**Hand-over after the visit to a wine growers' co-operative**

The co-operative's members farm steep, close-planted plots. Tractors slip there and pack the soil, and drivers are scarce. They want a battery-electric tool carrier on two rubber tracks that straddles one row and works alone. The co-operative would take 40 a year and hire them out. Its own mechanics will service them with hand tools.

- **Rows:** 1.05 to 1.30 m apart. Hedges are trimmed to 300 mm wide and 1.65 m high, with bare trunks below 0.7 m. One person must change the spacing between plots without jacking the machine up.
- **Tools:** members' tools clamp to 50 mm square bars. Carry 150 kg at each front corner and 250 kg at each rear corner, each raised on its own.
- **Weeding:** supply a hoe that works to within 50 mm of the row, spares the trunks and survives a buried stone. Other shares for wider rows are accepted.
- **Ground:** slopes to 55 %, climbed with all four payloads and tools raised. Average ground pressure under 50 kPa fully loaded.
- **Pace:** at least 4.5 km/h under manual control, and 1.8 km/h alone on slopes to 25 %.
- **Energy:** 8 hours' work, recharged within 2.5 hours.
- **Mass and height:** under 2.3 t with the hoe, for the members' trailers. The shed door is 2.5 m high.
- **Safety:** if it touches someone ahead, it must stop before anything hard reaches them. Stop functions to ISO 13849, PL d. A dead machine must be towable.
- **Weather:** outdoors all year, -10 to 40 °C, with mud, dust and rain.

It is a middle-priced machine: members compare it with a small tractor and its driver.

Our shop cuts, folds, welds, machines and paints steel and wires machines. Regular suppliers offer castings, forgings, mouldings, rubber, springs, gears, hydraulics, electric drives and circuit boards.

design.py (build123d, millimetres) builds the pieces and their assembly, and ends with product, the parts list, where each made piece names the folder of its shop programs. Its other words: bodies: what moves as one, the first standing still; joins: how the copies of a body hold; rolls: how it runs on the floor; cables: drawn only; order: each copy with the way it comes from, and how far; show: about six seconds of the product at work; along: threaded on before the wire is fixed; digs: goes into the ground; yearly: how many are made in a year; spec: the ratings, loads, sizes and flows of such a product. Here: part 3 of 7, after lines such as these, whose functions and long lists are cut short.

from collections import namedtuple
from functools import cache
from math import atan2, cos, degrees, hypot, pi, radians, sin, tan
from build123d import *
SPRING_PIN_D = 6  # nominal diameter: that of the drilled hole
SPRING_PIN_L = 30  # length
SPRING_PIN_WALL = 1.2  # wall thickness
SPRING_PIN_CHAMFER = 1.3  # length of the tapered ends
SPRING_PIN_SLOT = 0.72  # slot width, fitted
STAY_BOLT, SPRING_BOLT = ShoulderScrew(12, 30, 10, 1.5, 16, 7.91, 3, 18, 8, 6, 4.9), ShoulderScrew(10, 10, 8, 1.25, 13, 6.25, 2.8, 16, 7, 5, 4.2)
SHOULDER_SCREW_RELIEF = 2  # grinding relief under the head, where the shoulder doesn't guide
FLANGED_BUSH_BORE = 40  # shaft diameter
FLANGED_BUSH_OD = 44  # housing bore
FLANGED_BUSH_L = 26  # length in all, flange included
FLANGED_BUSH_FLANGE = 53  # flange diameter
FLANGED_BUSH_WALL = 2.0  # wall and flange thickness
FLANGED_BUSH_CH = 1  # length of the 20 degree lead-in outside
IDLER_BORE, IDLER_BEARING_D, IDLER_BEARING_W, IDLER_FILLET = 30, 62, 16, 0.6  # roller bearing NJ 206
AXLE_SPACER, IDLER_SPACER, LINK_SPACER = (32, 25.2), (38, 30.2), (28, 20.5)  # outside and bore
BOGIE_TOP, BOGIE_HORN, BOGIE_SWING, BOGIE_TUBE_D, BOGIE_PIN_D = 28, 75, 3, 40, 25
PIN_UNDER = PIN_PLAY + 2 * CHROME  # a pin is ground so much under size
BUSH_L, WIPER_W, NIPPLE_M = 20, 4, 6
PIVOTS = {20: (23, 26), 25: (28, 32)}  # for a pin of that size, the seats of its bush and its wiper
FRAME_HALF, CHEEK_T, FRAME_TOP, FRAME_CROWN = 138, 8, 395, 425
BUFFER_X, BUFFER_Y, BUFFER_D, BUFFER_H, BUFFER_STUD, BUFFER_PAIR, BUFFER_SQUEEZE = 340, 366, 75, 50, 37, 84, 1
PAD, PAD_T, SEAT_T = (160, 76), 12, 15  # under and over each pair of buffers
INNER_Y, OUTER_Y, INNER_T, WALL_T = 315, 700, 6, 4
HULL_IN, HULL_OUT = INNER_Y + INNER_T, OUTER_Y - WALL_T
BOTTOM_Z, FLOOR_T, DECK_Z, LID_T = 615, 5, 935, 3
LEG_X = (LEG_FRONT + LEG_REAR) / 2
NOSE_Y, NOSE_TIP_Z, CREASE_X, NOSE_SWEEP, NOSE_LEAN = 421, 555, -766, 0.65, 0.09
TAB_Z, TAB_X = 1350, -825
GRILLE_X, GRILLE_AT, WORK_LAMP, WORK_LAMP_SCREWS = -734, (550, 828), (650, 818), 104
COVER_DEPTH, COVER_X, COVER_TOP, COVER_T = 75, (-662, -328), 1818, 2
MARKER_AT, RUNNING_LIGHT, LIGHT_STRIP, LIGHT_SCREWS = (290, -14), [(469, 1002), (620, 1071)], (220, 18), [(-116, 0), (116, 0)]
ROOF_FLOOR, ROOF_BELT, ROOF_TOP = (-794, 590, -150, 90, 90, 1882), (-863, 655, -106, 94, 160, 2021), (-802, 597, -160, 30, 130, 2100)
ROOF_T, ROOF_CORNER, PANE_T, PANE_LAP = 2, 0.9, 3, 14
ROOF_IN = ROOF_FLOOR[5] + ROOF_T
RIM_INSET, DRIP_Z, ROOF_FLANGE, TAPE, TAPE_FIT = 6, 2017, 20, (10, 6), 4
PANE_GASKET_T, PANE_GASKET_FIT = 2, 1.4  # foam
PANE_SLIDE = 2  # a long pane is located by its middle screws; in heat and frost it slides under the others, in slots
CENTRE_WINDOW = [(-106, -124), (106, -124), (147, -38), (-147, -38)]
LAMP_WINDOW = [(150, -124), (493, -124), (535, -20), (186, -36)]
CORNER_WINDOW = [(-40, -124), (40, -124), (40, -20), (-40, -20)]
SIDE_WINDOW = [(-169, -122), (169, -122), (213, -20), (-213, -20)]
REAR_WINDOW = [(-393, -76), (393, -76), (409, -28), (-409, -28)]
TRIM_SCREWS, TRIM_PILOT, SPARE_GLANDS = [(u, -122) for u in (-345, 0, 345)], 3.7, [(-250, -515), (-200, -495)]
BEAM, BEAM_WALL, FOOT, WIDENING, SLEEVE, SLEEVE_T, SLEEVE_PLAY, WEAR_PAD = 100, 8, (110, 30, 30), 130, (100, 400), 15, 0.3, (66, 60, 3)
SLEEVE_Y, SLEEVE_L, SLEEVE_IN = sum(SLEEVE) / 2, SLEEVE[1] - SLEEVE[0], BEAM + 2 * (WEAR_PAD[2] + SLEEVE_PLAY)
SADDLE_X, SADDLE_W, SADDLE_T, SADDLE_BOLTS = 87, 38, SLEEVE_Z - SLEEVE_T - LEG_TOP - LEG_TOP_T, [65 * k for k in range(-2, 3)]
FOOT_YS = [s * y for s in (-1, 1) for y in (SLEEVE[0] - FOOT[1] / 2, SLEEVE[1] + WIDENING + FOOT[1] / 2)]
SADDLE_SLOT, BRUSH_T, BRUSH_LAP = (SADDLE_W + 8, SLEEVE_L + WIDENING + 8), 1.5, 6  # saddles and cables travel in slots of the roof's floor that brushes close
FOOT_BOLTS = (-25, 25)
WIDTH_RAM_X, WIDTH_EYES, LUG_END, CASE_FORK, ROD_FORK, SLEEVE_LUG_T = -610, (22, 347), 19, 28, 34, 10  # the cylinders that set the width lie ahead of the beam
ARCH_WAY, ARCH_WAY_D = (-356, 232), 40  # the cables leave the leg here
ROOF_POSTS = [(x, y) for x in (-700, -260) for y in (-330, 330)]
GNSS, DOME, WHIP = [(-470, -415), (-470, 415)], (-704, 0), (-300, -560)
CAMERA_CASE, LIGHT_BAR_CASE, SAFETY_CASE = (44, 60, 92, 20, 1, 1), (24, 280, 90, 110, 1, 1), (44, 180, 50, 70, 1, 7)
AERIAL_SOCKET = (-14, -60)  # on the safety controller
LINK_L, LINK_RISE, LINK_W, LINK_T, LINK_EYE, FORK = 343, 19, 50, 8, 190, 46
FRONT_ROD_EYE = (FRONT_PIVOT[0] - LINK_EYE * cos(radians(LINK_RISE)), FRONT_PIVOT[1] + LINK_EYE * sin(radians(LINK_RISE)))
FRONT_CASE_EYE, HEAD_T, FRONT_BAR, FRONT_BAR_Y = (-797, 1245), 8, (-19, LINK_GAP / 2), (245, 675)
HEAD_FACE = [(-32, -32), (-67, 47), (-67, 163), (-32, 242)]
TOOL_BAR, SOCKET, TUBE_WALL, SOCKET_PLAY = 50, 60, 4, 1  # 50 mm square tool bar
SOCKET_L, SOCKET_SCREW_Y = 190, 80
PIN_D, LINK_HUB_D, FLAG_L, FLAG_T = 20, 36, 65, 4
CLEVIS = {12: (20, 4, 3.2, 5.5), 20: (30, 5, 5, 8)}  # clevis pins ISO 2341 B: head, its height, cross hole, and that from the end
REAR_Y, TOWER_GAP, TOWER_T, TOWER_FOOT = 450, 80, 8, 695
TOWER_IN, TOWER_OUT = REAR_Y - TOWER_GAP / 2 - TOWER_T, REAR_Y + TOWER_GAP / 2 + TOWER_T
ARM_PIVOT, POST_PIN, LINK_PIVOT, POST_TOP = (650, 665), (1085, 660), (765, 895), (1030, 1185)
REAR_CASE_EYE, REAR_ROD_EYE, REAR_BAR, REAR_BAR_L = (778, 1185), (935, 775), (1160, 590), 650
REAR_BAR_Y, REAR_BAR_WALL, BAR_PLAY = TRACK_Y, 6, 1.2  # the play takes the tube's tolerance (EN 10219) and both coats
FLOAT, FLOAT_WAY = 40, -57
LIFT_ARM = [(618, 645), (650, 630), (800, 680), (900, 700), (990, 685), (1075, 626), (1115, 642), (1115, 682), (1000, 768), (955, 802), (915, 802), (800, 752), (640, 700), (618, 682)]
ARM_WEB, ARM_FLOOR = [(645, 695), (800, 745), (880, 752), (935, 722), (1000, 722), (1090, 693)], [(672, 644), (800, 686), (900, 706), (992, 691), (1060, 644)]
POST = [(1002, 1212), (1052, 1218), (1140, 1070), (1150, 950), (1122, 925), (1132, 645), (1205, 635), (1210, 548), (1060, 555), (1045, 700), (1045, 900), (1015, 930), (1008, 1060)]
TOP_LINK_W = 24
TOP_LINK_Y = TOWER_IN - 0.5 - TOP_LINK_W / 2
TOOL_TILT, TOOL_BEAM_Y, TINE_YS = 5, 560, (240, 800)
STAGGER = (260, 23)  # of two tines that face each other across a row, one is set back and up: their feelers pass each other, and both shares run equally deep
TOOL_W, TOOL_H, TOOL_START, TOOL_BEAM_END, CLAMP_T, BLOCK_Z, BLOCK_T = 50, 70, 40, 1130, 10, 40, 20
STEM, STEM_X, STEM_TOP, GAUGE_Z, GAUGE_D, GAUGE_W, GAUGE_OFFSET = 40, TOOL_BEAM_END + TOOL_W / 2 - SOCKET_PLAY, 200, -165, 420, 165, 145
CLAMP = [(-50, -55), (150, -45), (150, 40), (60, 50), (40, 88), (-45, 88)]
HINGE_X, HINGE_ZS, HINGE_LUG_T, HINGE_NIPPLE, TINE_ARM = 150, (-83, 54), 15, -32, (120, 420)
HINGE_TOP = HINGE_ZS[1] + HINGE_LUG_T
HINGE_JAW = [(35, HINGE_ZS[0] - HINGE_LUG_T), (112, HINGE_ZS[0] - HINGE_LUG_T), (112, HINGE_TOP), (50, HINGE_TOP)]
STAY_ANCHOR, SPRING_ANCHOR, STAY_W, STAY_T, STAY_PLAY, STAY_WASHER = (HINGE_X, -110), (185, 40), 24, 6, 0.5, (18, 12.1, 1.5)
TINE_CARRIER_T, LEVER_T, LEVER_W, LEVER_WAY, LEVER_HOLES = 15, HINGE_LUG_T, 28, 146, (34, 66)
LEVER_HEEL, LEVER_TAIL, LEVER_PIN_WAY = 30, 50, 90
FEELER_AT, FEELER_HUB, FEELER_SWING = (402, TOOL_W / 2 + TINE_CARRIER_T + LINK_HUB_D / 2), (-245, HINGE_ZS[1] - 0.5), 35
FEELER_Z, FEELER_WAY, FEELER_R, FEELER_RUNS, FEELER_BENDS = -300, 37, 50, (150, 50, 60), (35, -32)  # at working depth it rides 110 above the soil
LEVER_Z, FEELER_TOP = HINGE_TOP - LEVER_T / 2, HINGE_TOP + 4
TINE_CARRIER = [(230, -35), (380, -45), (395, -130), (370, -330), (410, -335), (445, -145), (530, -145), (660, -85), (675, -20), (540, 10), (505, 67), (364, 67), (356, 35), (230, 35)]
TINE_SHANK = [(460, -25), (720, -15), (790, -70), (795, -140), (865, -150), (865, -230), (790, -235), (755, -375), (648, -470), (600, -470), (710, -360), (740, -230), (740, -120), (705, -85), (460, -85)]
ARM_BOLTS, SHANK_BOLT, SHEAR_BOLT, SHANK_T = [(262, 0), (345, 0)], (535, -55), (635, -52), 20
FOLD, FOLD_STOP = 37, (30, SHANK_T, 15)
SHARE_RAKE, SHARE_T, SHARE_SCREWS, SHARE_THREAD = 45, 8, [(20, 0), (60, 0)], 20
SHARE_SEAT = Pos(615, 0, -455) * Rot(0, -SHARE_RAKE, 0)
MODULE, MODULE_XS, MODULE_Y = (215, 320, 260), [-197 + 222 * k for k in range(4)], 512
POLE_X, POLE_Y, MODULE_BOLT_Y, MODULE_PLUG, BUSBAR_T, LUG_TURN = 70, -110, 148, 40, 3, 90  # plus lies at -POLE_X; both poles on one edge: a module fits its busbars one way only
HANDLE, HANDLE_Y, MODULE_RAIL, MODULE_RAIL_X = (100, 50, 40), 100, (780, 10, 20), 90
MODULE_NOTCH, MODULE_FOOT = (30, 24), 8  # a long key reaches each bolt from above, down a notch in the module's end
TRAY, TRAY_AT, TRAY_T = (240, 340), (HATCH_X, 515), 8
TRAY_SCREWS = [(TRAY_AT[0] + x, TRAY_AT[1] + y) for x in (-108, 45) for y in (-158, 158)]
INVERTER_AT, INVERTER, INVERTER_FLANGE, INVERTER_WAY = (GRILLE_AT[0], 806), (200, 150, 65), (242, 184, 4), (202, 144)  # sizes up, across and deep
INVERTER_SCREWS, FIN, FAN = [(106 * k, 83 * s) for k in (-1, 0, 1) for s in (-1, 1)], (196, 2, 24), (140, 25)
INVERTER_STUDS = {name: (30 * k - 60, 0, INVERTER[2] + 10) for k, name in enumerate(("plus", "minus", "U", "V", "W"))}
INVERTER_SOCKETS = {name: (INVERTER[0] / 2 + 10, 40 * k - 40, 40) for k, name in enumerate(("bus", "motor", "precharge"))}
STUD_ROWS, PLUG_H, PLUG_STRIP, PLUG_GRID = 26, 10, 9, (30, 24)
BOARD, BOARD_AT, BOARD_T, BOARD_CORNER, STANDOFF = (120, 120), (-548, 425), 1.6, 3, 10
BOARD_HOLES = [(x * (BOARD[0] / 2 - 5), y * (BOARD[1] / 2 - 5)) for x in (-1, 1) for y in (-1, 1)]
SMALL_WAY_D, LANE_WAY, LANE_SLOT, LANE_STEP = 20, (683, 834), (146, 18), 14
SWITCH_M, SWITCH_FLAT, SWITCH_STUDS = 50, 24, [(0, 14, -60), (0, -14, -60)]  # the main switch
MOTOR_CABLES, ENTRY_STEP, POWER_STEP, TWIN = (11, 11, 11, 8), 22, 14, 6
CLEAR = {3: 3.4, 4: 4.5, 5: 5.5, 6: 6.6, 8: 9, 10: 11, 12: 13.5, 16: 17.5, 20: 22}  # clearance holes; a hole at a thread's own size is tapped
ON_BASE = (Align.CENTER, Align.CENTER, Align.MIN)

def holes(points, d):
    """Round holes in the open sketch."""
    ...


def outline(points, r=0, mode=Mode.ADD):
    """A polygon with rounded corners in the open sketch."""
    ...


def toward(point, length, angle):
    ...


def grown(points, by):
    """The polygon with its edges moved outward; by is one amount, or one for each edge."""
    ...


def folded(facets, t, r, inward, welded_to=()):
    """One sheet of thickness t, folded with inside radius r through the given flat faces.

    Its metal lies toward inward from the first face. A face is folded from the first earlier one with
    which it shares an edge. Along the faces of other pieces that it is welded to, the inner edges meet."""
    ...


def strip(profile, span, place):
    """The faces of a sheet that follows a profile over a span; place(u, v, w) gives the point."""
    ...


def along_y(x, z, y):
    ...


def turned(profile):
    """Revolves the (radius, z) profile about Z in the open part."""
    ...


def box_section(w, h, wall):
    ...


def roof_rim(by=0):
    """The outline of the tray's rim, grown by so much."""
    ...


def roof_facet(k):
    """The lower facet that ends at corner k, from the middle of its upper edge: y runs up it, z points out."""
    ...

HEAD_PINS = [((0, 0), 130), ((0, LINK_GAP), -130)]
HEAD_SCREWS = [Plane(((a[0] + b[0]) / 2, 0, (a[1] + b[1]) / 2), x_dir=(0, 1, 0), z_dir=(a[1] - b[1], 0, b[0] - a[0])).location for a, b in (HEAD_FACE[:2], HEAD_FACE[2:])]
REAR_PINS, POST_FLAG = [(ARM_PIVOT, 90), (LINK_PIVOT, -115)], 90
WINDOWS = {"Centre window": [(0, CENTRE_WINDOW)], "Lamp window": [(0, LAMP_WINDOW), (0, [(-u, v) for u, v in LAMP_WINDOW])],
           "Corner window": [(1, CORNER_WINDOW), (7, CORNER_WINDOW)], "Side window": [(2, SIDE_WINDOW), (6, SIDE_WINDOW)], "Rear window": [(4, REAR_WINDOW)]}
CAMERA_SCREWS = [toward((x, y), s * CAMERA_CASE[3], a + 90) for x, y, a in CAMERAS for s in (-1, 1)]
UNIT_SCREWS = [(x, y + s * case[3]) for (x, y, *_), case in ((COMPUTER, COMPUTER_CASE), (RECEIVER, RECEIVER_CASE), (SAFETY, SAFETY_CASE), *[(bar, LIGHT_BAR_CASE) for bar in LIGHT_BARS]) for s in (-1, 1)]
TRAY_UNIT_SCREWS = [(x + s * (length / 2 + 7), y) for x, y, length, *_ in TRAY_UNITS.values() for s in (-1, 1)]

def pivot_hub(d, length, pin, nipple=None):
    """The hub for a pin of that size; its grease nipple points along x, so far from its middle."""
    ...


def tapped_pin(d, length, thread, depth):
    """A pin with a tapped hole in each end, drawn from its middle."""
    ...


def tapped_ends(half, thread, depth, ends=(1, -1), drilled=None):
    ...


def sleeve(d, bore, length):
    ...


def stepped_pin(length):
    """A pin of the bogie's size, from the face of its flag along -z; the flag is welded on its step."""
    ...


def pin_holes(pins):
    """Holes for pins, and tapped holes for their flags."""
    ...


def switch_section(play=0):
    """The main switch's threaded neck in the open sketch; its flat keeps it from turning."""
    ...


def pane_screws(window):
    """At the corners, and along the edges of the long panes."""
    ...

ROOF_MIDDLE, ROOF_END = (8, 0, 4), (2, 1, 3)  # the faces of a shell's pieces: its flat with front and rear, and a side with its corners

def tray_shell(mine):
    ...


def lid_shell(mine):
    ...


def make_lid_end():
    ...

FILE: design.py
def make_left_lid_end():
    return mirror(make_lid_end(), Plane.XZ)


def make_roof_tray():
    with BuildPart() as tray:
        tray_shell(ROOF_MIDDLE)
        with Locations(*[roof_facet(4).location * Pos(*p) for p in TRIM_SCREWS]):
            Hole(TRIM_PILOT / 2, ROOF_T)
        with BuildSketch(Plane.XY.offset(ROOF_FLOOR[5])):
            for s in (-1, 1):
                with Locations(*[(LEG_X + x, s * (SLEEVE_Y + WIDENING / 2)) for x in (-SADDLE_X, SADDLE_X)]):
                    RectangleRounded(*SADDLE_SLOT, 4)
                with Locations((ARCH_WAY[0], s * (ARCH_WAY[1] + WIDENING / 2))):
                    SlotCenterToCenter(WIDENING, ARCH_WAY_D, rotation=90)
            for d, points in ((8, [(LEG_X + x, y) for x in FOOT_BOLTS for y in FOOT_YS]), (6, ROOF_POSTS), (5, CAMERA_SCREWS + UNIT_SCREWS)):
                with Locations(*points):
                    Circle(CLEAR[d] / 2)
            with Locations(*SPARE_GLANDS):
                Circle(16.5 / 2)
        extrude(amount=ROOF_T, mode=Mode.SUBTRACT)
    return tray.part


def make_roof_lid():
    with BuildPart() as lid:
        lid_shell(ROOF_MIDDLE)
        with BuildSketch(Plane.XY.offset(ROOF_TOP[5])):
            with Locations(*ROOF_POSTS):
                Circle(CLEAR[6] / 2)
            with Locations(*GNSS, DOME, WHIP):
                Circle(16.5 / 2)
        extrude(amount=-ROOF_T, mode=Mode.SUBTRACT)
    return lid.part


def rim_band(inset, width, height):
    with BuildSketch() as band:
        outline(roof_rim(-inset))
        outline(roof_rim(-inset - width), 10, Mode.SUBTRACT)
    extrude(band.sketch, height)


def make_roof_flange():
    with BuildPart() as flange:
        rim_band(0, ROOF_FLANGE, ROOF_T)
    return flange.part


def make_roof_tape():
    with BuildPart() as tape:
        rim_band((ROOF_FLANGE - TAPE[0]) / 2, *TAPE)
    return tape.part


def make_saddle_brush():  # hangs under the roof's floor on its two backing strips, below the tips of the saddle bolts; its bristles are parted where the saddle stands
    length = SADDLE_SLOT[1] + BRUSH_LAP
    with BuildPart() as brush:
        with BuildSketch(Plane.XY.offset(-BRUSH_T)):
            with Locations((0, WIDENING / 2)):
                Rectangle(SADDLE_SLOT[0] + 2 * BRUSH_LAP, length)
            Rectangle(SADDLE_W + 0.4, SLEEVE_L + 0.4, mode=Mode.SUBTRACT)
        extrude(amount=-BRUSH_T)
        with Locations(*[(s * (SADDLE_SLOT[0] + BRUSH_LAP) / 2, WIDENING / 2, -BRUSH_T) for s in (-1, 1)]):
            Box(BRUSH_LAP, length, BRUSH_T, align=ON_BASE)
    return brush.part


def make_cable_brush():  # its bristles are parted where the cables pass
    with BuildPart() as brush:
        with BuildSketch():
            SlotCenterPoint((0, WIDENING / 2), (0, 0), ARCH_WAY_D + 2 * BRUSH_LAP)
            holes([(0, 0)], 4 * TWIN + 2)
        extrude(amount=BRUSH_T)
    return brush.part


def pane_outline(window):
    outline(grown(window, PANE_LAP), 5)
    holes(pane_screws(window), CLEAR[4])


def pane(window, slotted=False):
    with BuildSketch() as sheet:
        pane_outline(window)
        if slotted:
            with Locations(*[(u, v) for u, v in pane_screws(window) if u]):
                SlotCenterToCenter(PANE_SLIDE, CLEAR[4], mode=Mode.SUBTRACT)
    extrude(sheet.sketch, PANE_T / 2, both=True)


def make_pane_gasket(name):
    window = WINDOWS[name][0][1]
    with BuildPart() as gasket:
        with BuildSketch():
            pane_outline(window)
            outline(window, 3, Mode.SUBTRACT)
        extrude(amount=PANE_GASKET_T / 2, both=True)
    return gasket.part


def make_centre_window():
    with BuildPart() as window:
        pane(CENTRE_WINDOW)
    return window.part


def make_lamp_window():
    with BuildPart() as window:
        pane(LAMP_WINDOW)
    return window.part


def make_corner_window():
    with BuildPart() as window:
        pane(CORNER_WINDOW)
    return window.part


def make_side_window():
    with BuildPart() as window:
        pane(SIDE_WINDOW, slotted=True)
    return window.part


def make_rear_window():
    with BuildPart() as window:
        pane(REAR_WINDOW, slotted=True)
    return window.part


BEAM_L = 2 * FOOT_YS[-1] + FOOT[1]
POST_L = ROOF_TOP[5] - ROOF_T - ROOF_IN


def make_cross_beam():
    with BuildPart() as beam:
        extrude(Plane.XZ * box_section(BEAM, BEAM, BEAM_WALL), BEAM_L / 2, both=True)
        with Locations(*[Plane((x, y, -BEAM / 2), z_dir=(0, 0, -1)) for x in FOOT_BOLTS for y in FOOT_YS]):
            Hole(8 / 2, BEAM_WALL)
    return beam.part

def make_beam_foot():  # carries the roof, and ends the sleeve's travel
    with BuildPart() as foot:
        Box(*FOOT, align=ON_BASE)
        with Locations(*[(x, 0) for x in FOOT_BOLTS]):
            Hole(CLEAR[8] / 2)
    return foot.part


def make_roof_post():
    with BuildPart() as post:
        tapped_pin(16, POST_L, 6, 14)
    return post.part


# ======== Front carrier

def make_link_bar():
    with BuildPart() as bar:
        with BuildSketch(Plane.XZ):
            with Locations((-LINK_L / 2, 0)):
                SlotCenterToCenter(LINK_L, LINK_W + 4)
            holes([(0, 0), (-LINK_L, 0)], LINK_HUB_D + 0.4)
            holes([(-LINK_EYE, 0)], 12.3)
        extrude(amount=LINK_T / 2, both=True)
    return bar.part


LINK_HUB_L, ARM_HUB_L = NOSE_Y - HULL_IN - 1, TOWER_GAP - 1


def make_link_hub():
    with BuildPart() as hub:
        pivot_hub(LINK_HUB_D, LINK_HUB_L, PIN_D, nipple=0)
    return hub.part


def make_head_cheek():
    with BuildPart() as cheek:
        with BuildSketch(Plane.XZ):
            outline([*HEAD_FACE, (22, 245), (38, 210), (26, 150), (26, 60), (38, 0), (22, -35)], 10)
            pin_holes(HEAD_PINS)
            with Locations(FRONT_BAR):
                RectangleRounded(SOCKET + 0.4, SOCKET + 0.4, 8, mode=Mode.SUBTRACT)
        extrude(amount=HEAD_T / 2, both=True)
    return cheek.part


def make_head_face():
    half = (NOSE_Y - HULL_IN) / 2
    with BuildPart() as face:
        add(folded(strip(HEAD_FACE, (-half, half), along_y), WALL_T, 2 * WALL_T, (1, 0, 0)))
        with Locations(*HEAD_SCREWS):
            Hole(6 / 2, WALL_T)
    return face.part


def make_bar_socket():
    with BuildPart() as socket:
        extrude(Plane.XZ * box_section(SOCKET, SOCKET, TUBE_WALL), SOCKET_L / 2, both=True)
        with Locations((0, SOCKET_SCREW_Y, SOCKET / 2)):
            Hole(CLEAR[12] / 2, TUBE_WALL)
    return socket.part


def make_screw_pad():
    with BuildPart() as pad:
        with BuildSketch():
            Circle(14)
            holes([(0, 0)], 12)
        extrude(amount=PAD_T)
    return pad.part


def make_front_bar():
    with BuildPart() as bar:
        extrude(Plane.XZ * box_section(TOOL_BAR, TOOL_BAR, TUBE_WALL), (FRONT_BAR_Y[1] - FRONT_BAR_Y[0]) / 2, both=True)
    return bar.part


def make_bar_plug(size=TOOL_BAR):
    with BuildPart() as plug:
        with BuildSketch():
            RectangleRounded(size, size, 2 * TUBE_WALL)
        extrude(amount=4)
        with BuildSketch():
            RectangleRounded(size - 2 * TUBE_WALL, size - 2 * TUBE_WALL, TUBE_WALL)
        extrude(amount=-14)
    return plug.part


def link_pin(length):
    """From the face of its flag along -z; the far end is tapped for a cap."""
    with Locations((0, 0, -length / 2)):
        Cylinder((PIN_D - PIN_UNDER) / 2, length)
    chamfer(edges().filter_by(GeomType.CIRCLE), 1)
    tapped_ends(length, 8, 16, ends=(-1,))


FRONT_PIN_L, SHORT_PIN_L, ARM_PIN_L = NOSE_Y - HULL_IN + 2 * HEAD_T + FLAG_T, TOWER_OUT - TOWER_IN + FLAG_T, 190


def make_front_pin():
    with BuildPart() as pin:
        link_pin(FRONT_PIN_L)
    return pin.part


def make_short_pin():
    with BuildPart() as pin:
        link_pin(SHORT_PIN_L)
    return pin.part


def make_arm_pin():
    with BuildPart() as pin:
        link_pin(ARM_PIN_L)
    return pin.part


def make_pin_flag():
    big, small = 23, 13
    angle = degrees(atan2((FLAG_L ** 2 - (big - small) ** 2) ** 0.5, big - small))
    with BuildPart() as flag:
        with BuildSketch():
            Circle(big)
            with Locations((FLAG_L, 0)):
                Circle(small)
            outline([toward((0, 0), big, angle), toward((0, 0), big, -angle), toward((FLAG_L, 0), small, -angle), toward((FLAG_L, 0), small, angle)])
            holes([(0, 0)], PIN_D + 0.2)
            holes([(FLAG_L, 0)], CLEAR[6])
        extrude(amount=-FLAG_T)
    return flag.part


def make_pin_cap():
    with BuildPart() as cap:
        with BuildSketch():
            Circle(24)
            holes([(0, 0)], CLEAR[8])
        extrude(amount=FLAG_T)
    return cap.part


def make_hanger():
    """A long clevis M12 as bought; its shoulder is at z = 0."""
    drop = TAB_Z - CHEEK_T - FRONT_CASE_EYE[1]
    with BuildPart() as hanger:
        Cylinder(12 / 2, 26, align=ON_BASE)
        with BuildSketch(Plane.YZ):
            with Locations((0, -(drop + 14) / 2)):
                RectangleRounded(44, drop + 14, 12)
            with Locations((0, -drop / 2 - 30)):
                RectangleRounded(27, drop + 30, 10, mode=Mode.SUBTRACT)
        extrude(amount=12, both=True)
        with Locations(Plane((0, 0, -drop), z_dir=(0, 1, 0))):
            Hole(12.2 / 2)
    return hanger.part


# ======== Electric cylinders, as bought: the case hangs from its eye along -z, its motor on the +x side

def span(a, b):
    return hypot(b[0] - a[0], b[1] - a[1])


FRONT_RAM, REAR_RAM, WIDTH_RAM = span(FRONT_CASE_EYE, FRONT_ROD_EYE), span(REAR_CASE_EYE, REAR_ROD_EYE), WIDTH_EYES[1] - WIDTH_EYES[0]
RAM_TUBE_D, RAM_ROD_D, RAM_HEAD = 44, 30, (-24, -92)


def ram_eye(width, pin=12):
    Cylinder(pin / 2 + 8, width, rotation=(90, 0, 0))
    Cylinder((pin + 0.2) / 2, width, rotation=(90, 0, 0), mode=Mode.SUBTRACT)


def make_ram_head(eye, pin=12):
    with BuildPart() as head:
        with BuildSketch(Plane.XY.offset(RAM_HEAD[0])):
            with Locations((30, 0)):
                RectangleRounded(128, 72, 24)
        extrude(amount=RAM_HEAD[1] - RAM_HEAD[0])
        chamfer(head.edges().group_by(Axis.Z)[-1], 8)
        with Locations((62, 0, RAM_HEAD[1] - 55)):
            Cylinder(29, 110)  # motor
        with Locations((0, 0, -17)):
            Box(22, 26, 16)
        ram_eye(eye, pin)
    return head.part


def make_ram_tube(end):
    with BuildPart() as tube:
        turned([(RAM_ROD_D / 2 + 0.05, RAM_HEAD[1]), (RAM_TUBE_D / 2, RAM_HEAD[1]), (RAM_TUBE_D / 2, 3 - end), (RAM_TUBE_D / 2 - 3, -end), (RAM_ROD_D / 2 + 0.05, -end)])
    return tube.part


def make_ram_rod(length, eye=FORK - 1):
    with BuildPart() as rod:
        with Locations((0, 0, 9)):
            Cylinder(RAM_ROD_D / 2, length - 9, align=ON_BASE)
        ram_eye(eye)
    return rod.part


# ======== Rear lift

def make_lift_arm():
    with BuildPart() as arm:
        with BuildSketch(Plane.XZ):
            outline(LIFT_ARM, 15)
            holes([ARM_PIVOT, POST_PIN], LINK_HUB_D + 0.4)
            with Locations(toward(REAR_ROD_EYE, FLOAT / 2, FLOAT_WAY)):
                SlotCenterToCenter(FLOAT, 12.3, rotation=FLOAT_WAY, mode=Mode.SUBTRACT)
        extrude(amount=LINK_T / 2, both=True)
    return arm.part


def make_arm_web():
    with BuildPart() as web:
        add(folded(strip(ARM_WEB, (-FORK / 2, FORK / 2), along_y), INNER_T, 8, (0, 0, -1)))
    return web.part


def make_arm_floor():
    with BuildPart() as floor:
        add(folded(strip(ARM_FLOOR, (-FORK / 2, FORK / 2), along_y), INNER_T, 8, (0, 0, 1)))
    return floor.part


def make_arm_hub():
    with BuildPart() as hub:
        pivot_hub(LINK_HUB_D, ARM_HUB_L, PIN_D, nipple=0)
    return hub.part


def make_post_cheek():
    with BuildPart() as cheek:
        with BuildSketch(Plane.XZ):
            outline(POST, 10)
            pin_holes([(POST_PIN, POST_FLAG)])
            holes([POST_TOP], PIN_D + 0.3)
            with Locations(toward(REAR_BAR, BAR_PLAY / 2, 90 + TOOL_TILT)):
                RectangleRounded(TOOL_BAR + BAR_PLAY, TOOL_BAR + BAR_PLAY, 10, rotation=TOOL_TILT, mode=Mode.SUBTRACT)
        extrude(amount=TOWER_T / 2, both=True)
    return cheek.part


def make_post_back():
    with BuildPart() as back:
        add(folded(strip([(1078, 1168), (1137, 1069), (1146, 952), (1118, 926), (1125, 730)], (-TOWER_GAP / 2, TOWER_GAP / 2), along_y), LID_T, LID_T, (-1, 0, 0)))
    return back.part


def make_rear_bar():
    with BuildPart() as bar:
        extrude(Plane.XZ * box_section(TOOL_BAR, TOOL_BAR, REAR_BAR_WALL), REAR_BAR_L / 2, both=True)
    return bar.part


def make_top_link():
    """A turnbuckle as bought, along x from its lower eye."""
    length = span(LINK_PIVOT, POST_TOP)
    with BuildPart() as link:
        with Locations((length / 2, 0, 0)):
            Cylinder(9, length - 30, rotation=(0, 90, 0))
            Cylinder(12, length - 150, rotation=(0, 90, 0))
        with Locations((0, 0, 0), (length, 0, 0)):
            Cylinder(20, TOP_LINK_W, rotation=(90, 0, 0))
            Cylinder(PIN_D / 2 + 0.05, TOP_LINK_W, rotation=(90, 0, 0), mode=Mode.SUBTRACT)
    return link.part


def make_link_spacer():
    with BuildPart() as spacer:
        sleeve(*LINK_SPACER, TOP_LINK_Y - TOP_LINK_W / 2 - HULL_IN - 0.5)
    return spacer.part


# ======== Cultivator

def clamp_plate(corners):
    """Its screw draws the bottom of the hole against the tool bar."""
    with BuildSketch(Plane.XZ) as plate:
        outline(corners, 8)
        with Locations((0, BAR_PLAY / 2)):
            RectangleRounded(TOOL_BAR + BAR_PLAY, TOOL_BAR + BAR_PLAY, 8, mode=Mode.SUBTRACT)
    extrude(Plane.XZ * plate.sketch_local, CLAMP_T / 2, both=True)


def make_clamp_plate():
    with BuildPart() as plate:
        clamp_plate(CLAMP)
    return plate.part


def make_hinge_plate(back=0, up=0):
    with BuildPart() as plate:
        clamp_plate([CLAMP[0], *[(x + back, z + up) for x, z in HINGE_JAW], *CLAMP[4:]])
    return plate.part


def make_long_hinge_plate():
    return make_hinge_plate(*STAGGER)


def make_lower_hinge_lug():
    with BuildPart() as lug:
        with BuildSketch():
            with Locations((HINGE_X, 0)):
                Circle(TOOL_W / 2)
                Rectangle(HINGE_X - HINGE_JAW[0][0], TOOL_W, align=(Align.MAX, Align.CENTER))
            holes([(HINGE_X, 0)], BOGIE_PIN_D + 0.2)
        extrude(amount=HINGE_LUG_T / 2, both=True)
    return lug.part


def make_upper_hinge_lug():
    """Its ears hold the stay and the spring."""
    half, (x, y), (u, v), ear = TOOL_W / 2, STAY_ANCHOR, SPRING_ANCHOR, STAY_W / 2
    with BuildPart() as lug:
        with BuildSketch():
            outline([(60, -half), (118, -half), (x - LEVER_W / 2, y - LEVER_W / 2), (x + LEVER_W / 2, y - LEVER_W / 2), (u, -half), (u + ear, v - ear), (u + ear, v + ear), (u - ear, v + ear), (118, half), (60, half)], 6)
            holes([(HINGE_X, 0)], BOGIE_PIN_D + 0.2)
            holes([(HINGE_X - FLAG_L, 0)], 6)
            holes([STAY_ANCHOR], STAY_BOLT.d + 0.2)
            holes([SPRING_ANCHOR], SPRING_BOLT.thread)
        extrude(amount=HINGE_LUG_T / 2, both=True)
    return lug.part


HINGE_HUB_L, HINGE_PIN_L = HINGE_ZS[1] - HINGE_ZS[0] - 1, HINGE_ZS[1] - HINGE_ZS[0] + 2 * HINGE_LUG_T + FLAG_T


def make_hinge_hub():
    with BuildPart() as hub:
        pivot_hub(BOGIE_TUBE_D, HINGE_HUB_L, BOGIE_PIN_D, HINGE_NIPPLE)
    return hub.part


def make_hinge_pin():
    with BuildPart() as pin:
        stepped_pin(HINGE_PIN_L)
    return pin.part


def make_clamp_block():
    with BuildPart() as block:
        with BuildSketch():
            Rectangle(64, TOOL_W)
            holes([(0, 0)], 16)
        extrude(amount=BLOCK_T)
    return block.part


def tool_tube(start, end, bolts, d, inset=0):
    extrude(Plane.YZ.offset(start) * box_section(TOOL_W - inset, TOOL_H - inset, TUBE_WALL), end - start)
    with Locations(*[Plane((x, 0, z), z_dir=(0, 1, 0)) for x, z in bolts]):
        Hole(d / 2)


CRUSH_SLEEVE = (20, CLEAR[12])
BEAM_HOLES, TONGUE_START = [(450 + 50 * k, 0) for k in range(14)], 925
TONGUE_HOLES, NUT_BAR = BEAM_HOLES[-4:], (30, 12, 20)  # the bar's height, thickness and ends
STEM_SOCKET, STEM_BOLT_Z, STEM_SCREW_Z, STUB_D = (-65, 65), 50, -50, 20  # the pin lies fore and aft above the beam, well clear of the tyre
STEM_HOLES = [STEM_BOLT_Z + 40 * k for k in range(-1, 4)]


def make_tool_beam():
    with BuildPart() as beam:
        tool_tube(TOOL_START, TOOL_BEAM_END, BEAM_HOLES, CLEAR[12])
    return beam.part


def make_socket_tongue():  # draws out of the tool beam, to set the wheel further back; two bolts pull it tight against the beam's left wall
    with BuildPart() as tongue:
        tool_tube(TONGUE_START, TOOL_BEAM_END, TONGUE_HOLES, CLEAR[12], 2 * (TUBE_WALL + SOCKET_PLAY))
    return tongue.part


def make_nut_bar():  # lies in the tongue, welded at both ends
    with BuildPart() as bar:
        with BuildSketch():
            with Locations((TONGUE_HOLES[0][0] - NUT_BAR[2], 0)):
                Rectangle(span(TONGUE_HOLES[0], TONGUE_HOLES[-1]) + 2 * NUT_BAR[2], NUT_BAR[0], align=(Align.MIN, Align.CENTER))
            holes(TONGUE_HOLES, 12)
        extrude(amount=NUT_BAR[1])
    return bar.part


def make_tine_arm():
    with BuildPart() as arm:
        tool_tube(*TINE_ARM, ARM_BOLTS, CRUSH_SLEEVE[0] + 0.2)
        with Locations((HINGE_X, 0, 0)):
            Hole((BOGIE_TUBE_D + 0.2) / 2)
    return arm.part


def make_crush_sleeve():
    with BuildPart() as spacer:
        sleeve(*CRUSH_SLEEVE, TOOL_W)
    return spacer.part


def make_stem_socket():
    with BuildPart() as socket:
        extrude(Plane.XY.offset(STEM_SOCKET[0]) * box_section(TOOL_W, TOOL_W, TUBE_WALL), STEM_SOCKET[1] - STEM_SOCKET[0])
        with Locations(Plane((0, 0, STEM_BOLT_Z), z_dir=(1, 0, 0))):
            Hole(CLEAR[12] / 2)
        with Locations(Plane((TOOL_W / 2, 0, STEM_SCREW_Z), z_dir=(1, 0, 0))):
            Hole(CLEAR[12] / 2, TUBE_WALL)
    return socket.part


def make_stem():
    with BuildPart() as stem:
        extrude(Plane.XY.offset(GAUGE_Z - 30) * box_section(STEM, STEM, TUBE_WALL), STEM_TOP - GAUGE_Z + 30)
        with Locations(*[Plane((0, 0, z), z_dir=(1, 0, 0)) for z in STEM_HOLES]):
            Hole(CLEAR[12] / 2)
        with Locations(Plane((0, 0, GAUGE_Z), z_dir=(0, 1, 0))):
            Hole(STUB_D / 2)
    return stem.part


GAUGE_HUB = 90


def make_stub_axle():
    """From the middle of the stem along z."""
    hub, end = GAUGE_OFFSET - GAUGE_HUB / 2 - 0.3, GAUGE_OFFSET + GAUGE_HUB / 2 + 0.3
    with BuildPart() as axle:
        turned([(0, -STEM / 2), (STUB_D / 2 - 1.1, -STEM / 2), (STUB_D / 2 - 0.1, 1 - STEM / 2), (STUB_D / 2 - 0.1, STEM / 2), (16, STEM / 2), (16, hub), (12.48, hub), (12.48, end - 1), (11.5, end), (0, end)])
        tapped_ends(end, 8, 16, ends=(1,))
    return axle.part


def make_gauge_tyre():
    r, w = GAUGE_D / 2, GAUGE_W / 2
    with BuildPart() as tyre:
        with BuildSketch(Plane.XZ) as section:
            outline([(105, 22 - w), (150, -w), (r - 6, 4 - w), (r, 0), (r - 6, w - 4), (150, w), (105, w - 22)])
            fillet([v for v in section.vertices() if v.X > 140], 28)
            with Locations(*[(r, z) for z in (-44, -22, 0, 22, 44)]):
                Rectangle(18, 5, mode=Mode.SUBTRACT)  # grooves between the ribs
        revolve(axis=Axis.Z)
    return tyre.part


def make_gauge_rim():
    w = GAUGE_W / 2 - 22
    half = [(12.5, GAUGE_HUB / 2), (26, GAUGE_HUB / 2), (26, 12), (60, 4), (88, 4), (96, 30), (100, w + 4), (104, w + 4), (105, w)]
    with BuildPart() as rim:
        turned(half + [(r, -z) for r, z in half[::-1]])
    return rim.part


def make_tine_carrier():
    with BuildPart() as carrier:
        with BuildSketch(Plane.XZ):
            outline(TINE_CARRIER, 12)
            with Locations((FEELER_AT[0], HINGE_TOP)):
                RectangleRounded(LINK_HUB_D, 2 * (LEVER_T + 3), 2, mode=Mode.SUBTRACT)  # clears the boss of the feeler's lever
            holes(ARM_BOLTS, CLEAR[12])
            holes([SHANK_BOLT], CLEAR[16])
            holes([SHEAR_BOLT], CLEAR[8])
        extrude(amount=TINE_CARRIER_T / 2, both=True)
    return carrier.part


def make_fold_stop():
    with BuildPart() as stop:
        Box(*FOLD_STOP, align=(Align.MIN, Align.CENTER, Align.MAX))
    return stop.part


def make_tine_shank():
    with BuildPart() as shank:
        with BuildSketch(Plane.XZ) as side:
            outline(TINE_SHANK)
            fillet([v for v in side.vertices() if any(span((v.X, v.Y), TINE_SHANK[k]) < 1 for k in (1, 2, 7, 10, 11, 12, 13))], 50)
            holes([SHANK_BOLT], CLEAR[16])
            holes([SHEAR_BOLT], CLEAR[8])
        extrude(amount=SHANK_T / 2, both=True)
        with Locations(*[SHARE_SEAT * Pos(*p) for p in SHARE_SCREWS]):
            Hole(10 / 2, SHARE_THREAD)
            Hole(8.5 / 2, SHARE_THREAD + 3)
    return shank.part


SHARE_W, SHARE_POINT, SHARE_STEM, WING_SWEEP, WING_RAKE = 400, -70, (75, 50), 25, 25  # the stem's end and width; the wings' angles
WING = [(0, 0), (50, 0), (50, 6), (14, 6), (0, 1)]  # across a wing, from its bevelled edge


def make_share():
    """A sweep, a wearing part, as bought. Its stem lies along x; at working depth the edges of its wings run level."""
    level, end, half = Pos(SHARE_POINT, 0, 0) * Rot(0, SHARE_RAKE - TOOL_TILT, 0), SHARE_STEM[0], SHARE_STEM[1] / 2
    with BuildPart() as wing:
        with BuildSketch(Plane(level * Rot(0, 0, -WING_SWEEP) * Rot(0, -WING_RAKE, 0) * Rot(90, 0, 0))):
            outline(WING)
        extrude(amount=SHARE_W, both=True)
        Box(2 * SHARE_W, SHARE_W / 2, 2 * SHARE_W, align=(Align.CENTER, Align.MIN, Align.CENTER), mode=Mode.INTERSECT)
    with BuildPart() as share:
        with BuildSketch(Plane.XZ):
            outline([(SHARE_POINT + 4, 0), (end, 0), (end, SHARE_T), (SHARE_POINT + 25, SHARE_T)])
        extrude(amount=half, both=True)
        with BuildSketch():
            outline([(SHARE_POINT, 0), (SHARE_POINT + 2 * half, -half), (end, -half), (end, half), (SHARE_POINT + 2 * half, half)])
        extrude(amount=SHARE_T, mode=Mode.INTERSECT)
        add([wing.part, mirror(wing.part, Plane.XZ, mode=Mode.PRIVATE)])
        with Locations(*[(*p, SHARE_T) for p in SHARE_SCREWS]):
            CounterSinkHole(CLEAR[10] / 2, SUNK * 10 / 2, SHARE_T, counter_sink_angle=90)
    return share.part


STAY_EYE, SPRING_EYE = (toward(FEELER_AT, r, LEVER_WAY) for r in LEVER_HOLES)


def make_tine_stay():
    length = span(STAY_ANCHOR, STAY_EYE)
    with BuildPart() as stay:
        with BuildSketch():
            SlotCenterPoint((length / 2, 0), (length, 0), STAY_W)
            holes([(0, 0), (length, 0)], STAY_BOLT.d + 0.2)
        extrude(amount=STAY_T)
    return stay.part


def make_feeler_spring():
    """As bought, and as it is stretched along x between its two screws."""
    length, wire, eye, shank = span(SPRING_ANCHOR, SPRING_EYE), 3.2, 6, 22
    with BuildPart() as spring:
        for end, s in ((0, 1), (length, -1)):
            with Locations((end + s * (eye - SPRING_BOLT.d / 2), 0, 0)):
                Torus(eye + wire / 2, wire / 2)
            with Locations((end + s * (shank - 6), 0, 0)):
                Box(16, wire - 1, wire - 1)
        with Locations((length / 2, 0, 0)):
            Cylinder(25 / 2, length - 2 * shank, rotation=(0, 90, 0))  # the coils
    return spring.part


FEELER_HUB_L = FEELER_HUB[1] - FEELER_HUB[0]


def make_feeler_hub():
    with BuildPart() as hub:
        pivot_hub(LINK_HUB_D, FEELER_HUB_L, PIN_D, nipple=0)
    return hub.part


def make_feeler_lever():
    lobe = (LEVER_W - LINK_HUB_D) / 2
    heel, tail = (-LEVER_HEEL, lobe), toward((0, 0), hypot(LEVER_TAIL, lobe), FEELER_SWING + degrees(atan2(lobe, LEVER_TAIL)))
    with BuildPart() as lever:
        with BuildSketch():
            Circle(LINK_HUB_D / 2)
            for x, y in (toward((0, 0), LEVER_HOLES[1], LEVER_WAY), heel, tail):
                SlotCenterPoint((x / 2, y / 2), (x, y), LEVER_W)
            fillet(vertices().sort_by_distance((-LEVER_HEEL, 0, 0))[0], 3)
            holes([(0, 0)], PIN_D + 0.2)
            for r, d in zip(LEVER_HOLES, (STAY_BOLT.d + 0.2, SPRING_BOLT.thread)):
                holes([toward((0, 0), r, LEVER_WAY)], d)
        extrude(amount=LEVER_T / 2, both=True)
        with Locations(Plane((0, 0, 0), z_dir=(*toward((0, 0), 1, LEVER_PIN_WAY), 0))):
            Hole(SPRING_PIN_D / 2)
    return lever.part


def make_feeler(hand=1):
    """A bright rod that turns in its hub, and below it sets out along x."""
    corners, way = [(0, 0)], 0
    for run, before, after in zip(FEELER_RUNS, (90, *FEELER_BENDS), (*FEELER_BENDS, 0)):
        corners.append(toward(corners[-1], run + FEELER_R * (tan(radians(abs(before)) / 2) + tan(radians(abs(after)) / 2)), way))
        way += hand * after
    with BuildPart() as feeler:
        with BuildLine() as path:
            FilletPolyline((0, 0, FEELER_TOP), *[(*p, FEELER_Z) for p in corners], radius=FEELER_R)
        with BuildSketch(Plane.XY.offset(FEELER_TOP)):
            Circle(PIN_D / 2)
        sweep(path=path.line)
        with Locations(Plane((0, 0, LEVER_Z), z_dir=(*toward((0, 0), 1, hand * (LEVER_PIN_WAY - FEELER_WAY)), 0))):
            Hole(SPRING_PIN_D / 2)
    return feeler.part


def make_left_feeler():
    return make_feeler(-1)


# ======== Electrics

def make_battery_module():
    with BuildPart() as module:
        Box(*MODULE, align=ON_BASE)
        fillet(module.edges().filter_by(Axis.Z), 8)
        with Locations(*[(s * POLE_X, POLE_Y, MODULE[2]) for s in (-1, 1)]):
            Cylinder(12, PLUG_H, align=ON_BASE)
        with Locations(*[(s * MODULE_PLUG, MODULE_PLUG, MODULE[2]) for s in (-1, 1)]):
            Cylinder(7, PLUG_H, align=ON_BASE)  # sockets of the bus, in and out
        with Locations(*[(s * POLE_X, POLE_Y, MODULE[2] + PLUG_H) for s in (-1, 1)]):
            Hole(8 / 2, 16)
        with Locations(*[(0, s * MODULE_BOLT_Y, MODULE_FOOT) for s in (-1, 1)]):
            Box(*MODULE_NOTCH, MODULE[2], align=ON_BASE, mode=Mode.SUBTRACT)
            Hole(CLEAR[8] / 2, MODULE_FOOT)
        with Locations(*[(0, s * HANDLE_Y, MODULE[2]) for s in (-1, 1)]):
            Box(HANDLE[0], HANDLE[1], 2 * HANDLE[2], mode=Mode.SUBTRACT)
            with Locations((0, 0, -7)):
                Cylinder(6, HANDLE[0], rotation=(0, 90, 0))  # sunk handles, for two hands or the hooks of a hoist
    return module.part


def make_module_rail():  # leads the modules over their bolt holes
    with BuildPart() as rail:
        Box(*MODULE_RAIL, align=ON_BASE)
    return rail.part


def make_busbar():
    step = MODULE_XS[1] - MODULE_XS[0] - 2 * POLE_X
    with BuildPart() as bar:
        with BuildSketch():
            SlotCenterToCenter(step, 30)
            holes([(-step / 2, 0), (step / 2, 0)], CLEAR[8])
        extrude(amount=BUSBAR_T)
    return bar.part


def make_cable_lug():
    with BuildPart() as lug:
        with BuildSketch():
            with Locations((-12, 0)):
                SlotOverall(44, 20)
            holes([(0, 0)], 8.4)
        extrude(amount=3)
        with Locations((-34, 0, 7)):
            Cylinder(7, 24, rotation=(0, 90, 0))
    return lug.part


def make_electronics_tray():
    with BuildPart() as tray:
        with BuildSketch():
            with Locations(TRAY_AT):
                RectangleRounded(*TRAY, 8)
            holes(TRAY_SCREWS + TRAY_UNIT_SCREWS, 5)
            holes([(BOARD_AT[0] + x, BOARD_AT[1] + y) for x, y in BOARD_HOLES], 3)
        extrude(amount=TRAY_T / 2, both=True)
    return tray.part


def make_tray_unit(length, width, height, columns, rows):
    """A cased unit on a base with two ears, with studs for the heavy cables and a strip of keyed sockets on top."""
    with BuildPart() as unit:
        with BuildSketch():
            RectangleRounded(length + 28, width, 5)
            holes([(s * (length / 2 + 7), 0) for s in (-1, 1)], CLEAR[5])
        extrude(amount=3)
        Box(length, width, height, align=ON_BASE)
        chamfer(unit.edges().group_by(Axis.Z)[-1], 3)
        with Locations((0, PLUG_STRIP - width / 2, height)):
            Box(length - 10, 10, PLUG_H, align=ON_BASE)
        if columns:
            with Locations((0, 0, height)):
                with GridLocations(length / columns, STUD_ROWS, columns, rows):
                    Cylinder(7, PLUG_H, align=ON_BASE)
    return unit.part


def make_inverter():
    """z runs from the wall into the hull, x up."""
    with BuildPart() as inverter:
        with BuildSketch():
            RectangleRounded(*INVERTER_FLANGE[:2], 8)
            holes(INVERTER_SCREWS, CLEAR[4])
        extrude(amount=INVERTER_FLANGE[2])
        Box(*INVERTER, align=ON_BASE)
        chamfer(inverter.edges().group_by(Axis.Z)[-1], 3)
        with Locations((0, 0, -FIN[2])):
            with GridLocations(0, (FAN[0] - 4) / 16, 1, 17):
                Box(*FIN, align=ON_BASE)
        with Locations(*INVERTER_STUDS.values()):
            Cylinder(7, PLUG_H, align=(Align.CENTER, Align.CENTER, Align.MAX))
        with Locations(*[Plane(socket, z_dir=(-1, 0, 0)) for socket in INVERTER_SOCKETS.values()]):
            Cylinder(8, PLUG_H, align=ON_BASE)
    return inverter.part


def make_inverter_fan():
    size, depth = FAN
    with BuildPart() as fan:
        with BuildSketch():
            RectangleRounded(size, size, 6)
            Circle(size / 2 - 3, mode=Mode.SUBTRACT)
            Circle(24)
            with PolarLocations(size / 4 + 8, 7):
                Rectangle(size / 2 - 18, 4)  # blades
        extrude(amount=-depth)
    return fan.part


def make_control_board():
    with BuildPart() as board:
        with BuildSketch():
            RectangleRounded(*BOARD, BOARD_CORNER)
            holes(BOARD_HOLES, 3.2)
        extrude(amount=BOARD_T)
    return board.part


def make_standoff():
    with BuildPart() as standoff:
        with BuildSketch():
            RegularPolygon(5.5 / 2, 6, major_radius=False)
        extrude(amount=STANDOFF)
        with Locations((0, 0, -2.5)):
            Cylinder(3 / 2, 5)
        with Locations((0, 0, STANDOFF)):
            Hole(3 / 2, 7)
    return standoff.part


def make_roof_unit(depth, width, height, screws, columns=1, rows=1):
    """A cased unit that is screwed on from below, with M12 sockets on top."""
    with BuildPart() as unit:
        Box(depth, width, height, align=ON_BASE)
        fillet(unit.edges().filter_by(Axis.Z), 5)
        with Locations((0, 0, height)):
            with GridLocations(*PLUG_GRID, columns, rows):
                Cylinder(7, PLUG_H, align=ON_BASE)
        with Locations(*[Pos(0, s * screws, 0) * Rot(180, 0, 0) for s in (-1, 1)]):
            Hole(5 / 2, 10)
    return unit.part


def make_safety_controller():
    with BuildPart() as controller:
        add(make_roof_unit(*SAFETY_CASE))
        with Locations((*AERIAL_SOCKET, SAFETY_CASE[2])):
            Cylinder(4, PLUG_H, align=ON_BASE)
    return controller.part


def make_camera():
    with BuildPart() as camera:
        add(make_roof_unit(*CAMERA_CASE))
        with Locations((32, 0, 66)):
            Cylinder(17, 20, rotation=(0, 90, 0))
    return camera.part


def stud(d, length):
    with Locations((0, 0, -length / 2)):
        Cylinder(d / 2, length)


def make_gnss_antenna():
    with BuildPart() as antenna:
        Cylinder(42, 18, align=ON_BASE)
        fillet(antenna.edges().group_by(Axis.Z)[-1], 10)
        stud(16, 14)
    return antenna.part


def make_dome():
    with BuildPart() as dome:
        Cylinder(50, 52, align=ON_BASE)
        fillet(dome.edges().group_by(Axis.Z)[-1], 44)
        stud(16, 14)
    return dome.part


def make_whip():
    with BuildPart() as whip:
        turned([(0, 0), (12, 0), (12, 8), (5, 14), (4, 110), (0, 112)])
        stud(16, 14)
    return whip.part


def make_light_strip(length, width):
    with BuildPart() as light:
        with BuildSketch():
            RectangleRounded(length, width, 3)
        extrude(amount=7)
        fillet(light.edges().group_by(Axis.Z)[-1], 2)
    return light.part


def make_running_light():
    with BuildPart() as light:
        add(make_light_strip(*LIGHT_STRIP))
        with BuildSketch():
            SlotCenterToCenter(span(*LIGHT_SCREWS), 12)
            holes(LIGHT_SCREWS, CLEAR[4])
        extrude(amount=COVER_T)
    return light.part


def make_work_lamp():
    with BuildPart() as lamp:
        with BuildSketch():
            SlotOverall(WORK_LAMP_SCREWS + 18, 30)
            holes([(s * WORK_LAMP_SCREWS / 2, 0) for s in (-1, 1)], CLEAR[4])
        extrude(amount=6)
        with BuildSketch():
            RectangleRounded(WORK_LAMP_SCREWS - 14, 28, 8)
        extrude(amount=24)
        fillet(lamp.edges().group_by(Axis.Z)[-1], 5)
    return lamp.part


def make_tail_lamp():
    with BuildPart() as lamp:
        with BuildSketch():
            RectangleRounded(100, 40, 12)
        extrude(amount=14)
        fillet(lamp.edges().group_by(Axis.Z)[-1], 4)
    return lamp.part


def make_stop_button():
    with BuildPart() as button:
        turned([(0, -44), (11, -44), (11, 0), (14.75, 0), (14.75, 11), (9, 11), (9, 20), (20, 20), (20, 39), (0, 39)])
        fillet(button.edges().group_by(Axis.Z)[-1], 9)
    return button.part


def make_key_switch():
    with BuildPart() as switch:
        turned([(0, -44), (11, -44), (11, 0), (15, 0), (15, 7.5), (13.5, 9), (9.5, 9), (9.5, 10.5), (0, 10.5)])
        with Locations((0, 0, 10.5)):
            Box(2, 8, 16, mode=Mode.SUBTRACT)
    return switch.part


def make_main_switch():  # drawn switched on; turned off, the eye in its handle meets the eye on its flange, for a padlock
    with BuildPart() as switch:
        with BuildSketch():
            switch_section()
        extrude(amount=SWITCH_STUDS[0][2] + PLUG_H)
        with Locations(*SWITCH_STUDS):
            Cylinder(7, PLUG_H, align=ON_BASE)
        turned([(0, 0), (35, 0), (35, 4), (33, 6), (22, 6), (22, 18), (20, 20), (0, 20)])
        with BuildSketch(Plane.YZ):
            outline([(-32, 12), (36, 12), (36, 30), (22, 42), (-32, 42)], 4)
            holes([(28, 20)], 8)
        extrude(amount=6, both=True)
        with BuildSketch(Plane.XZ.offset(7)):
            outline([(23, 2), (34, 2), (36, 28), (21, 28)], 2)
            holes([(28, 20)], 8)
        extrude(amount=4)
    return switch.part


def make_charge_socket():
    with BuildPart() as socket:
        turned([(0, -40), (20, -40), (20, 0), (30, 0), (30, 5), (26, 5), (26, 20), (23, 23), (0, 23)])
    return socket.part

def make_panel_nut(d):
    with BuildPart() as nut:
        sleeve(d * 1.32, d, 6)
    return nut.part


def make_grommet(length, width, wall, cables=None):
    """For a hole or slot in a wall that lies about z = 0: closed round its cables, or open if it has no list of them."""
    def way(by, mode=Mode.ADD):
        if length == width:
            Circle(width / 2 + by, mode=mode)
        else:
            SlotOverall(length + 2 * by, width + 2 * by, mode=mode)

    with BuildPart() as grommet:
        for z, lip, height in ((wall / 2, 1.5, 3), (-wall / 2, 0, wall), (-wall / 2 - 3, 1.5, 3)):
            with BuildSketch(Plane.XY.offset(z)):
                way(lip)
                for place, d in cables or ():
                    holes([(place, 0)], d)
                if cables is None:
                    way(-2, Mode.SUBTRACT)
            extrude(amount=height)
    return grommet.part


def make_breather():
    r, half = SMALL_WAY_D / 2, WALL_T / 2
    with BuildPart() as vent:
        turned([(0, -half - 3), (r + 1.5, -half - 3), (r + 1.5, -half), (r, -half), (r, half), (r + 1.5, half), (r + 1.5, half + 3), (r - 3, half + 6), (0, half + 6)])
    return vent.part


# ======== Standard parts

HEX = {4: (7, 2.8, 3.2), 8: (13, 5.3, 6.8), 10: (16, 6.4, 8.4), 12: (18, 7.5, 10.8), 16: (24, 10, 14.8), 24: (36, 15, 21.5)}  # across flats, head, nut
BUTTON = {3: (5.7, 1.65, 2), 4: (7.6, 2.2, 2.5), 5: (9.5, 2.75, 3), 6: (10.5, 3.3, 4), 8: (14, 4.4, 5), 10: (17.5, 5.5, 6)}  # head, height, key
CAP, SUNK = {6: (10, 6, 5), 8: (13, 8, 6), 12: (18, 12, 10)}, 2.24  # a countersunk head is so many diameters across


def hexagon(flats, height):
    with BuildSketch() as section:
        RegularPolygon(flats / 2, 6, major_radius=False)
    extrude(section.sketch, height)


@cache
def make_fastener(name):
    """Screws, nuts and threaded rod by their standard's name."""
    standard, size = name.split(" M")
    d, length = (int(v) for v in (size + "x0").split("x")[:2])
    with BuildPart() as fastener:
        if standard in ("ISO4032", "ISO4035", "ISO10511"):
            height = d / 2 if standard == "ISO4035" else HEX[d][2]
            hexagon(HEX[d][0], height)
            if standard == "ISO10511":
                Cylinder(0.47 * HEX[d][0], 1.2 * d, align=ON_BASE)
            Hole(d / 2)
        else:
            stud(d, length)
        if standard == "ISO4017":
            hexagon(*HEX[d][:2])
        if standard == "ISO10642":
            turned([(0, 0), (SUNK * d / 2, 0), (d / 2, (1 - SUNK) * d / 2), (0, (1 - SUNK) * d / 2)])
            with BuildSketch():
                RegularPolygon(0.3 * d, 6, major_radius=False)
            extrude(amount=-0.35 * d, mode=Mode.SUBTRACT)
        if standard in ("ISO7380", "ISO4762"):
            head, height, key = (BUTTON if standard == "ISO7380" else CAP)[d]
            crown = 0.3 * head if standard == "ISO7380" else 0.45 * head
            turned([(0, 0), (head / 2, 0), (head / 2, height * (0.15 if standard == "ISO7380" else 0.9)), (crown + 0.1 * key, height), (0, height)])
            with BuildSketch(Plane.XY.offset(height)):
                RegularPolygon(key / 2, 6, major_radius=False)
            extrude(amount=-0.55 * height, mode=Mode.SUBTRACT)
    return fastener.part


def make_tapping_screw():
    with BuildPart() as screw:
        turned([(0, -9.5), (0.5, -9.5), (2.4, -5.7), (2.4, 0), (4.55, 0), (4.55, 2.3), (3, 4), (0, 4)])
        with Locations((0, 0, 4)):
            with PolarLocations(0, 2, angular_range=180):
                Box(4.6, 1, 4, mode=Mode.SUBTRACT)
    return screw.part


def make_gland():
    with BuildPart() as gland:
        hexagon(19, 3.5)
        stud(16, 8)
        turned([(0, 3.5), (7.6, 3.5), (7.6, 5.5), (10.6, 5.5), (10.6, 19), (10, 20), (7.6, 25), (0, 25)])
        Hole(10 / 2)
    return gland.part


def make_clevis_pin(d, length):
    head, height, hole, end = CLEVIS[d]
    with BuildPart() as pin:
        turned([(0, -length), (d / 2 - 1, -length), (d / 2, 3 - length), (d / 2, 0), (head / 2, 0), (head / 2, height - 1.6), (head / 2 - 1.6, height), (0, height)])
        with Locations((0, 0, end - length)):
            Cylinder(hole / 2, 2 * d, rotation=(0, 90, 0), mode=Mode.SUBTRACT)
    return pin.part


def make_split_pin(d):
    """ISO 1234, opened, along x through a clevis pin of that size."""
    r = 0.44 * CLEVIS[d][2]
    with BuildPart() as pin:
        Cylinder(r, d + 2 * r, rotation=(0, 90, 0))
        with Locations((-d / 2 - 2.2 * r, 0, 0)):
            Cylinder(2 * r, r)
            Hole(r)
        for s in (-1, 1):
            with Locations(Plane((d / 2 + 0.7 * r, 0, 0), z_dir=(cos(radians(60)), s * sin(radians(60)), 0))):
                Cylinder(0.55 * r, 0.6 * d, align=ON_BASE)
    return pin.part


def make_spring_pin_pin():
    with BuildPart() as pin:
        with Locations((0, 0, -SPRING_PIN_L / 2)):
            Cylinder(SPRING_PIN_D / 2, SPRING_PIN_L)
            chamfer(pin.edges().filter_by(GeomType.CIRCLE), SPRING_PIN_CHAMFER, 0.5 * SPRING_PIN_WALL)
            Cylinder(SPRING_PIN_D / 2 - SPRING_PIN_WALL, SPRING_PIN_L, mode=Mode.SUBTRACT)
        with Locations((0, -SPRING_PIN_D / 2, -SPRING_PIN_L / 2)):
            Box(SPRING_PIN_SLOT, SPRING_PIN_D, SPRING_PIN_L, mode=Mode.SUBTRACT)
    return pin.part


def make_shoulder_screw(size):
    down = (Align.CENTER, Align.CENTER, Align.MAX)
    with BuildPart() as screw:
        with Locations((0, 0, size.length + size.head_h)):
            Cylinder(size.head / 2, size.head_h, align=down)
        chamfer(screw.edges().group_by(Axis.Z)[-1], 0.04 * size.head)
        with BuildSketch(Plane.XY.offset(size.length + size.head_h)):
            RegularPolygon(size.key / 2, 6, major_radius=False)
        extrude(amount=-size.socket, mode=Mode.SUBTRACT)
        with Locations((0, 0, size.length)):
            Cylinder(0.47 * size.d, SHOULDER_SCREW_RELIEF, align=down)
        with Locations((0, 0, size.length - SHOULDER_SCREW_RELIEF)):
            Cylinder(size.d / 2, size.length - SHOULDER_SCREW_RELIEF, align=down)  # the ground shoulder
        chamfer(screw.edges().group_by(Axis.Z)[0], 0.03 * size.d)
        Cylinder(size.neck / 2, size.neck_l, align=down)
        with Locations((0, 0, -size.neck_l)):
            Cylinder(size.thread / 2, size.thread_l - size.neck_l, align=down)  # the thread, at its major diameter
        chamfer(screw.edges().group_by(Axis.Z)[0], 0.6 * size.pitch)
    return screw.part


def make_grease_nipple():
    with BuildPart() as nipple:
        stud(NIPPLE_M, 5.5)
        hexagon(7, 3)
        turned([(0, 3), (2.9, 3), (2.1, 5.5), (3.25, 7), (3.25, 7.8), (1.5, 10.5), (0, 10.5)])
    return nipple.part


def make_wiper(pin):
    """From the floor of its seat along z. Its lip points outward, and is drawn a little into the pin."""
    r, seat = pin / 2, PIVOTS[pin][1] / 2
    with BuildPart() as wiper:
        turned([(r + 1, 0), (seat, 0), (seat, WIPER_W), (r + 1.5, WIPER_W), (r + 1.5, 2), (r + 0.4, WIPER_W), (r - 0.3, WIPER_W - 0.4)])
    return wiper.part


def make_o_ring(bore, cord):
    with BuildPart() as ring:
        Torus((bore + cord) / 2, cord / 2)
    return ring.part


def make_flanged_bush_bush():
    lead = FLANGED_BUSH_CH * tan(radians(20))
    with BuildPart() as bush:
        with Locations((0, 0, FLANGED_BUSH_WALL - FLANGED_BUSH_L)):
            Cylinder(FLANGED_BUSH_OD / 2, FLANGED_BUSH_L, align=(Align.CENTER, Align.CENTER, Align.MIN))
        chamfer(bush.edges().filter_by(GeomType.CIRCLE).sort_by(Axis.Z)[0], FLANGED_BUSH_CH, lead, reference=bush.faces().filter_by(GeomType.CYLINDER)[0])
        Cylinder(FLANGED_BUSH_FLANGE / 2, FLANGED_BUSH_WALL, align=(Align.CENTER, Align.CENTER, Align.MIN))
        Cylinder(FLANGED_BUSH_BORE / 2, 3 * FLANGED_BUSH_L, mode=Mode.SUBTRACT)
        fillet(bush.edges().filter_by(GeomType.CIRCLE).group_by(Axis.Z)[-1].sort_by(SortBy.RADIUS)[0], 0.9 * FLANGED_BUSH_WALL)  # the bend
        with Locations((0, -FLANGED_BUSH_FLANGE / 2, 0)):
            Box(0.1 + 0.008 * FLANGED_BUSH_OD, FLANGED_BUSH_FLANGE, 3 * FLANGED_BUSH_L, mode=Mode.SUBTRACT)  # the joint
    return bush.part


def make_ring(d, bore, length):
    with BuildPart() as ring:
        Cylinder(d / 2, length, align=ON_BASE)
        Hole(bore / 2)
    return ring.part


def make_roller_bearing_ring(outer):
    """NJ 206: the outer ring with its rollers, or the inner one, whose rib at the far end stops them."""
    race, rib, bore, w = 37.5 / 2, 41.2 / 2, IDLER_BORE / 2, IDLER_BEARING_W
    end = w - 3
    with BuildPart() as ring:
        if outer:
            turned([(race + 0.02, 0), (IDLER_BEARING_D / 2, 0), (IDLER_BEARING_D / 2, w), (rib + 0.1, w), (rib + 0.1, end - 0.1), (race + 0.02, end - 0.1)])
        else:
            turned([(bore, IDLER_FILLET), (bore + IDLER_FILLET, 0), (race, 0), (race, end), (rib, end), (rib, w), (bore, w)])
    return ring.part


def make_buffer():
    with BuildPart() as buffer:
        Cylinder(BUFFER_D / 2, BUFFER_H, align=ON_BASE)
        fillet(buffer.edges().group_by(Axis.Z)[-1], 8)
        stud(12, BUFFER_STUD)
    return buffer.part


# ======== Where the copies stand: those of the left side first, then those of the right

OUT, IN, UP, DOWN, BACK, AHEAD = (0, 1, 0), (0, -1, 0), (0, 0, 1), (0, 0, -1), (1, 0, 0), (-1, 0, 0)
PAIR = (-1, 1)
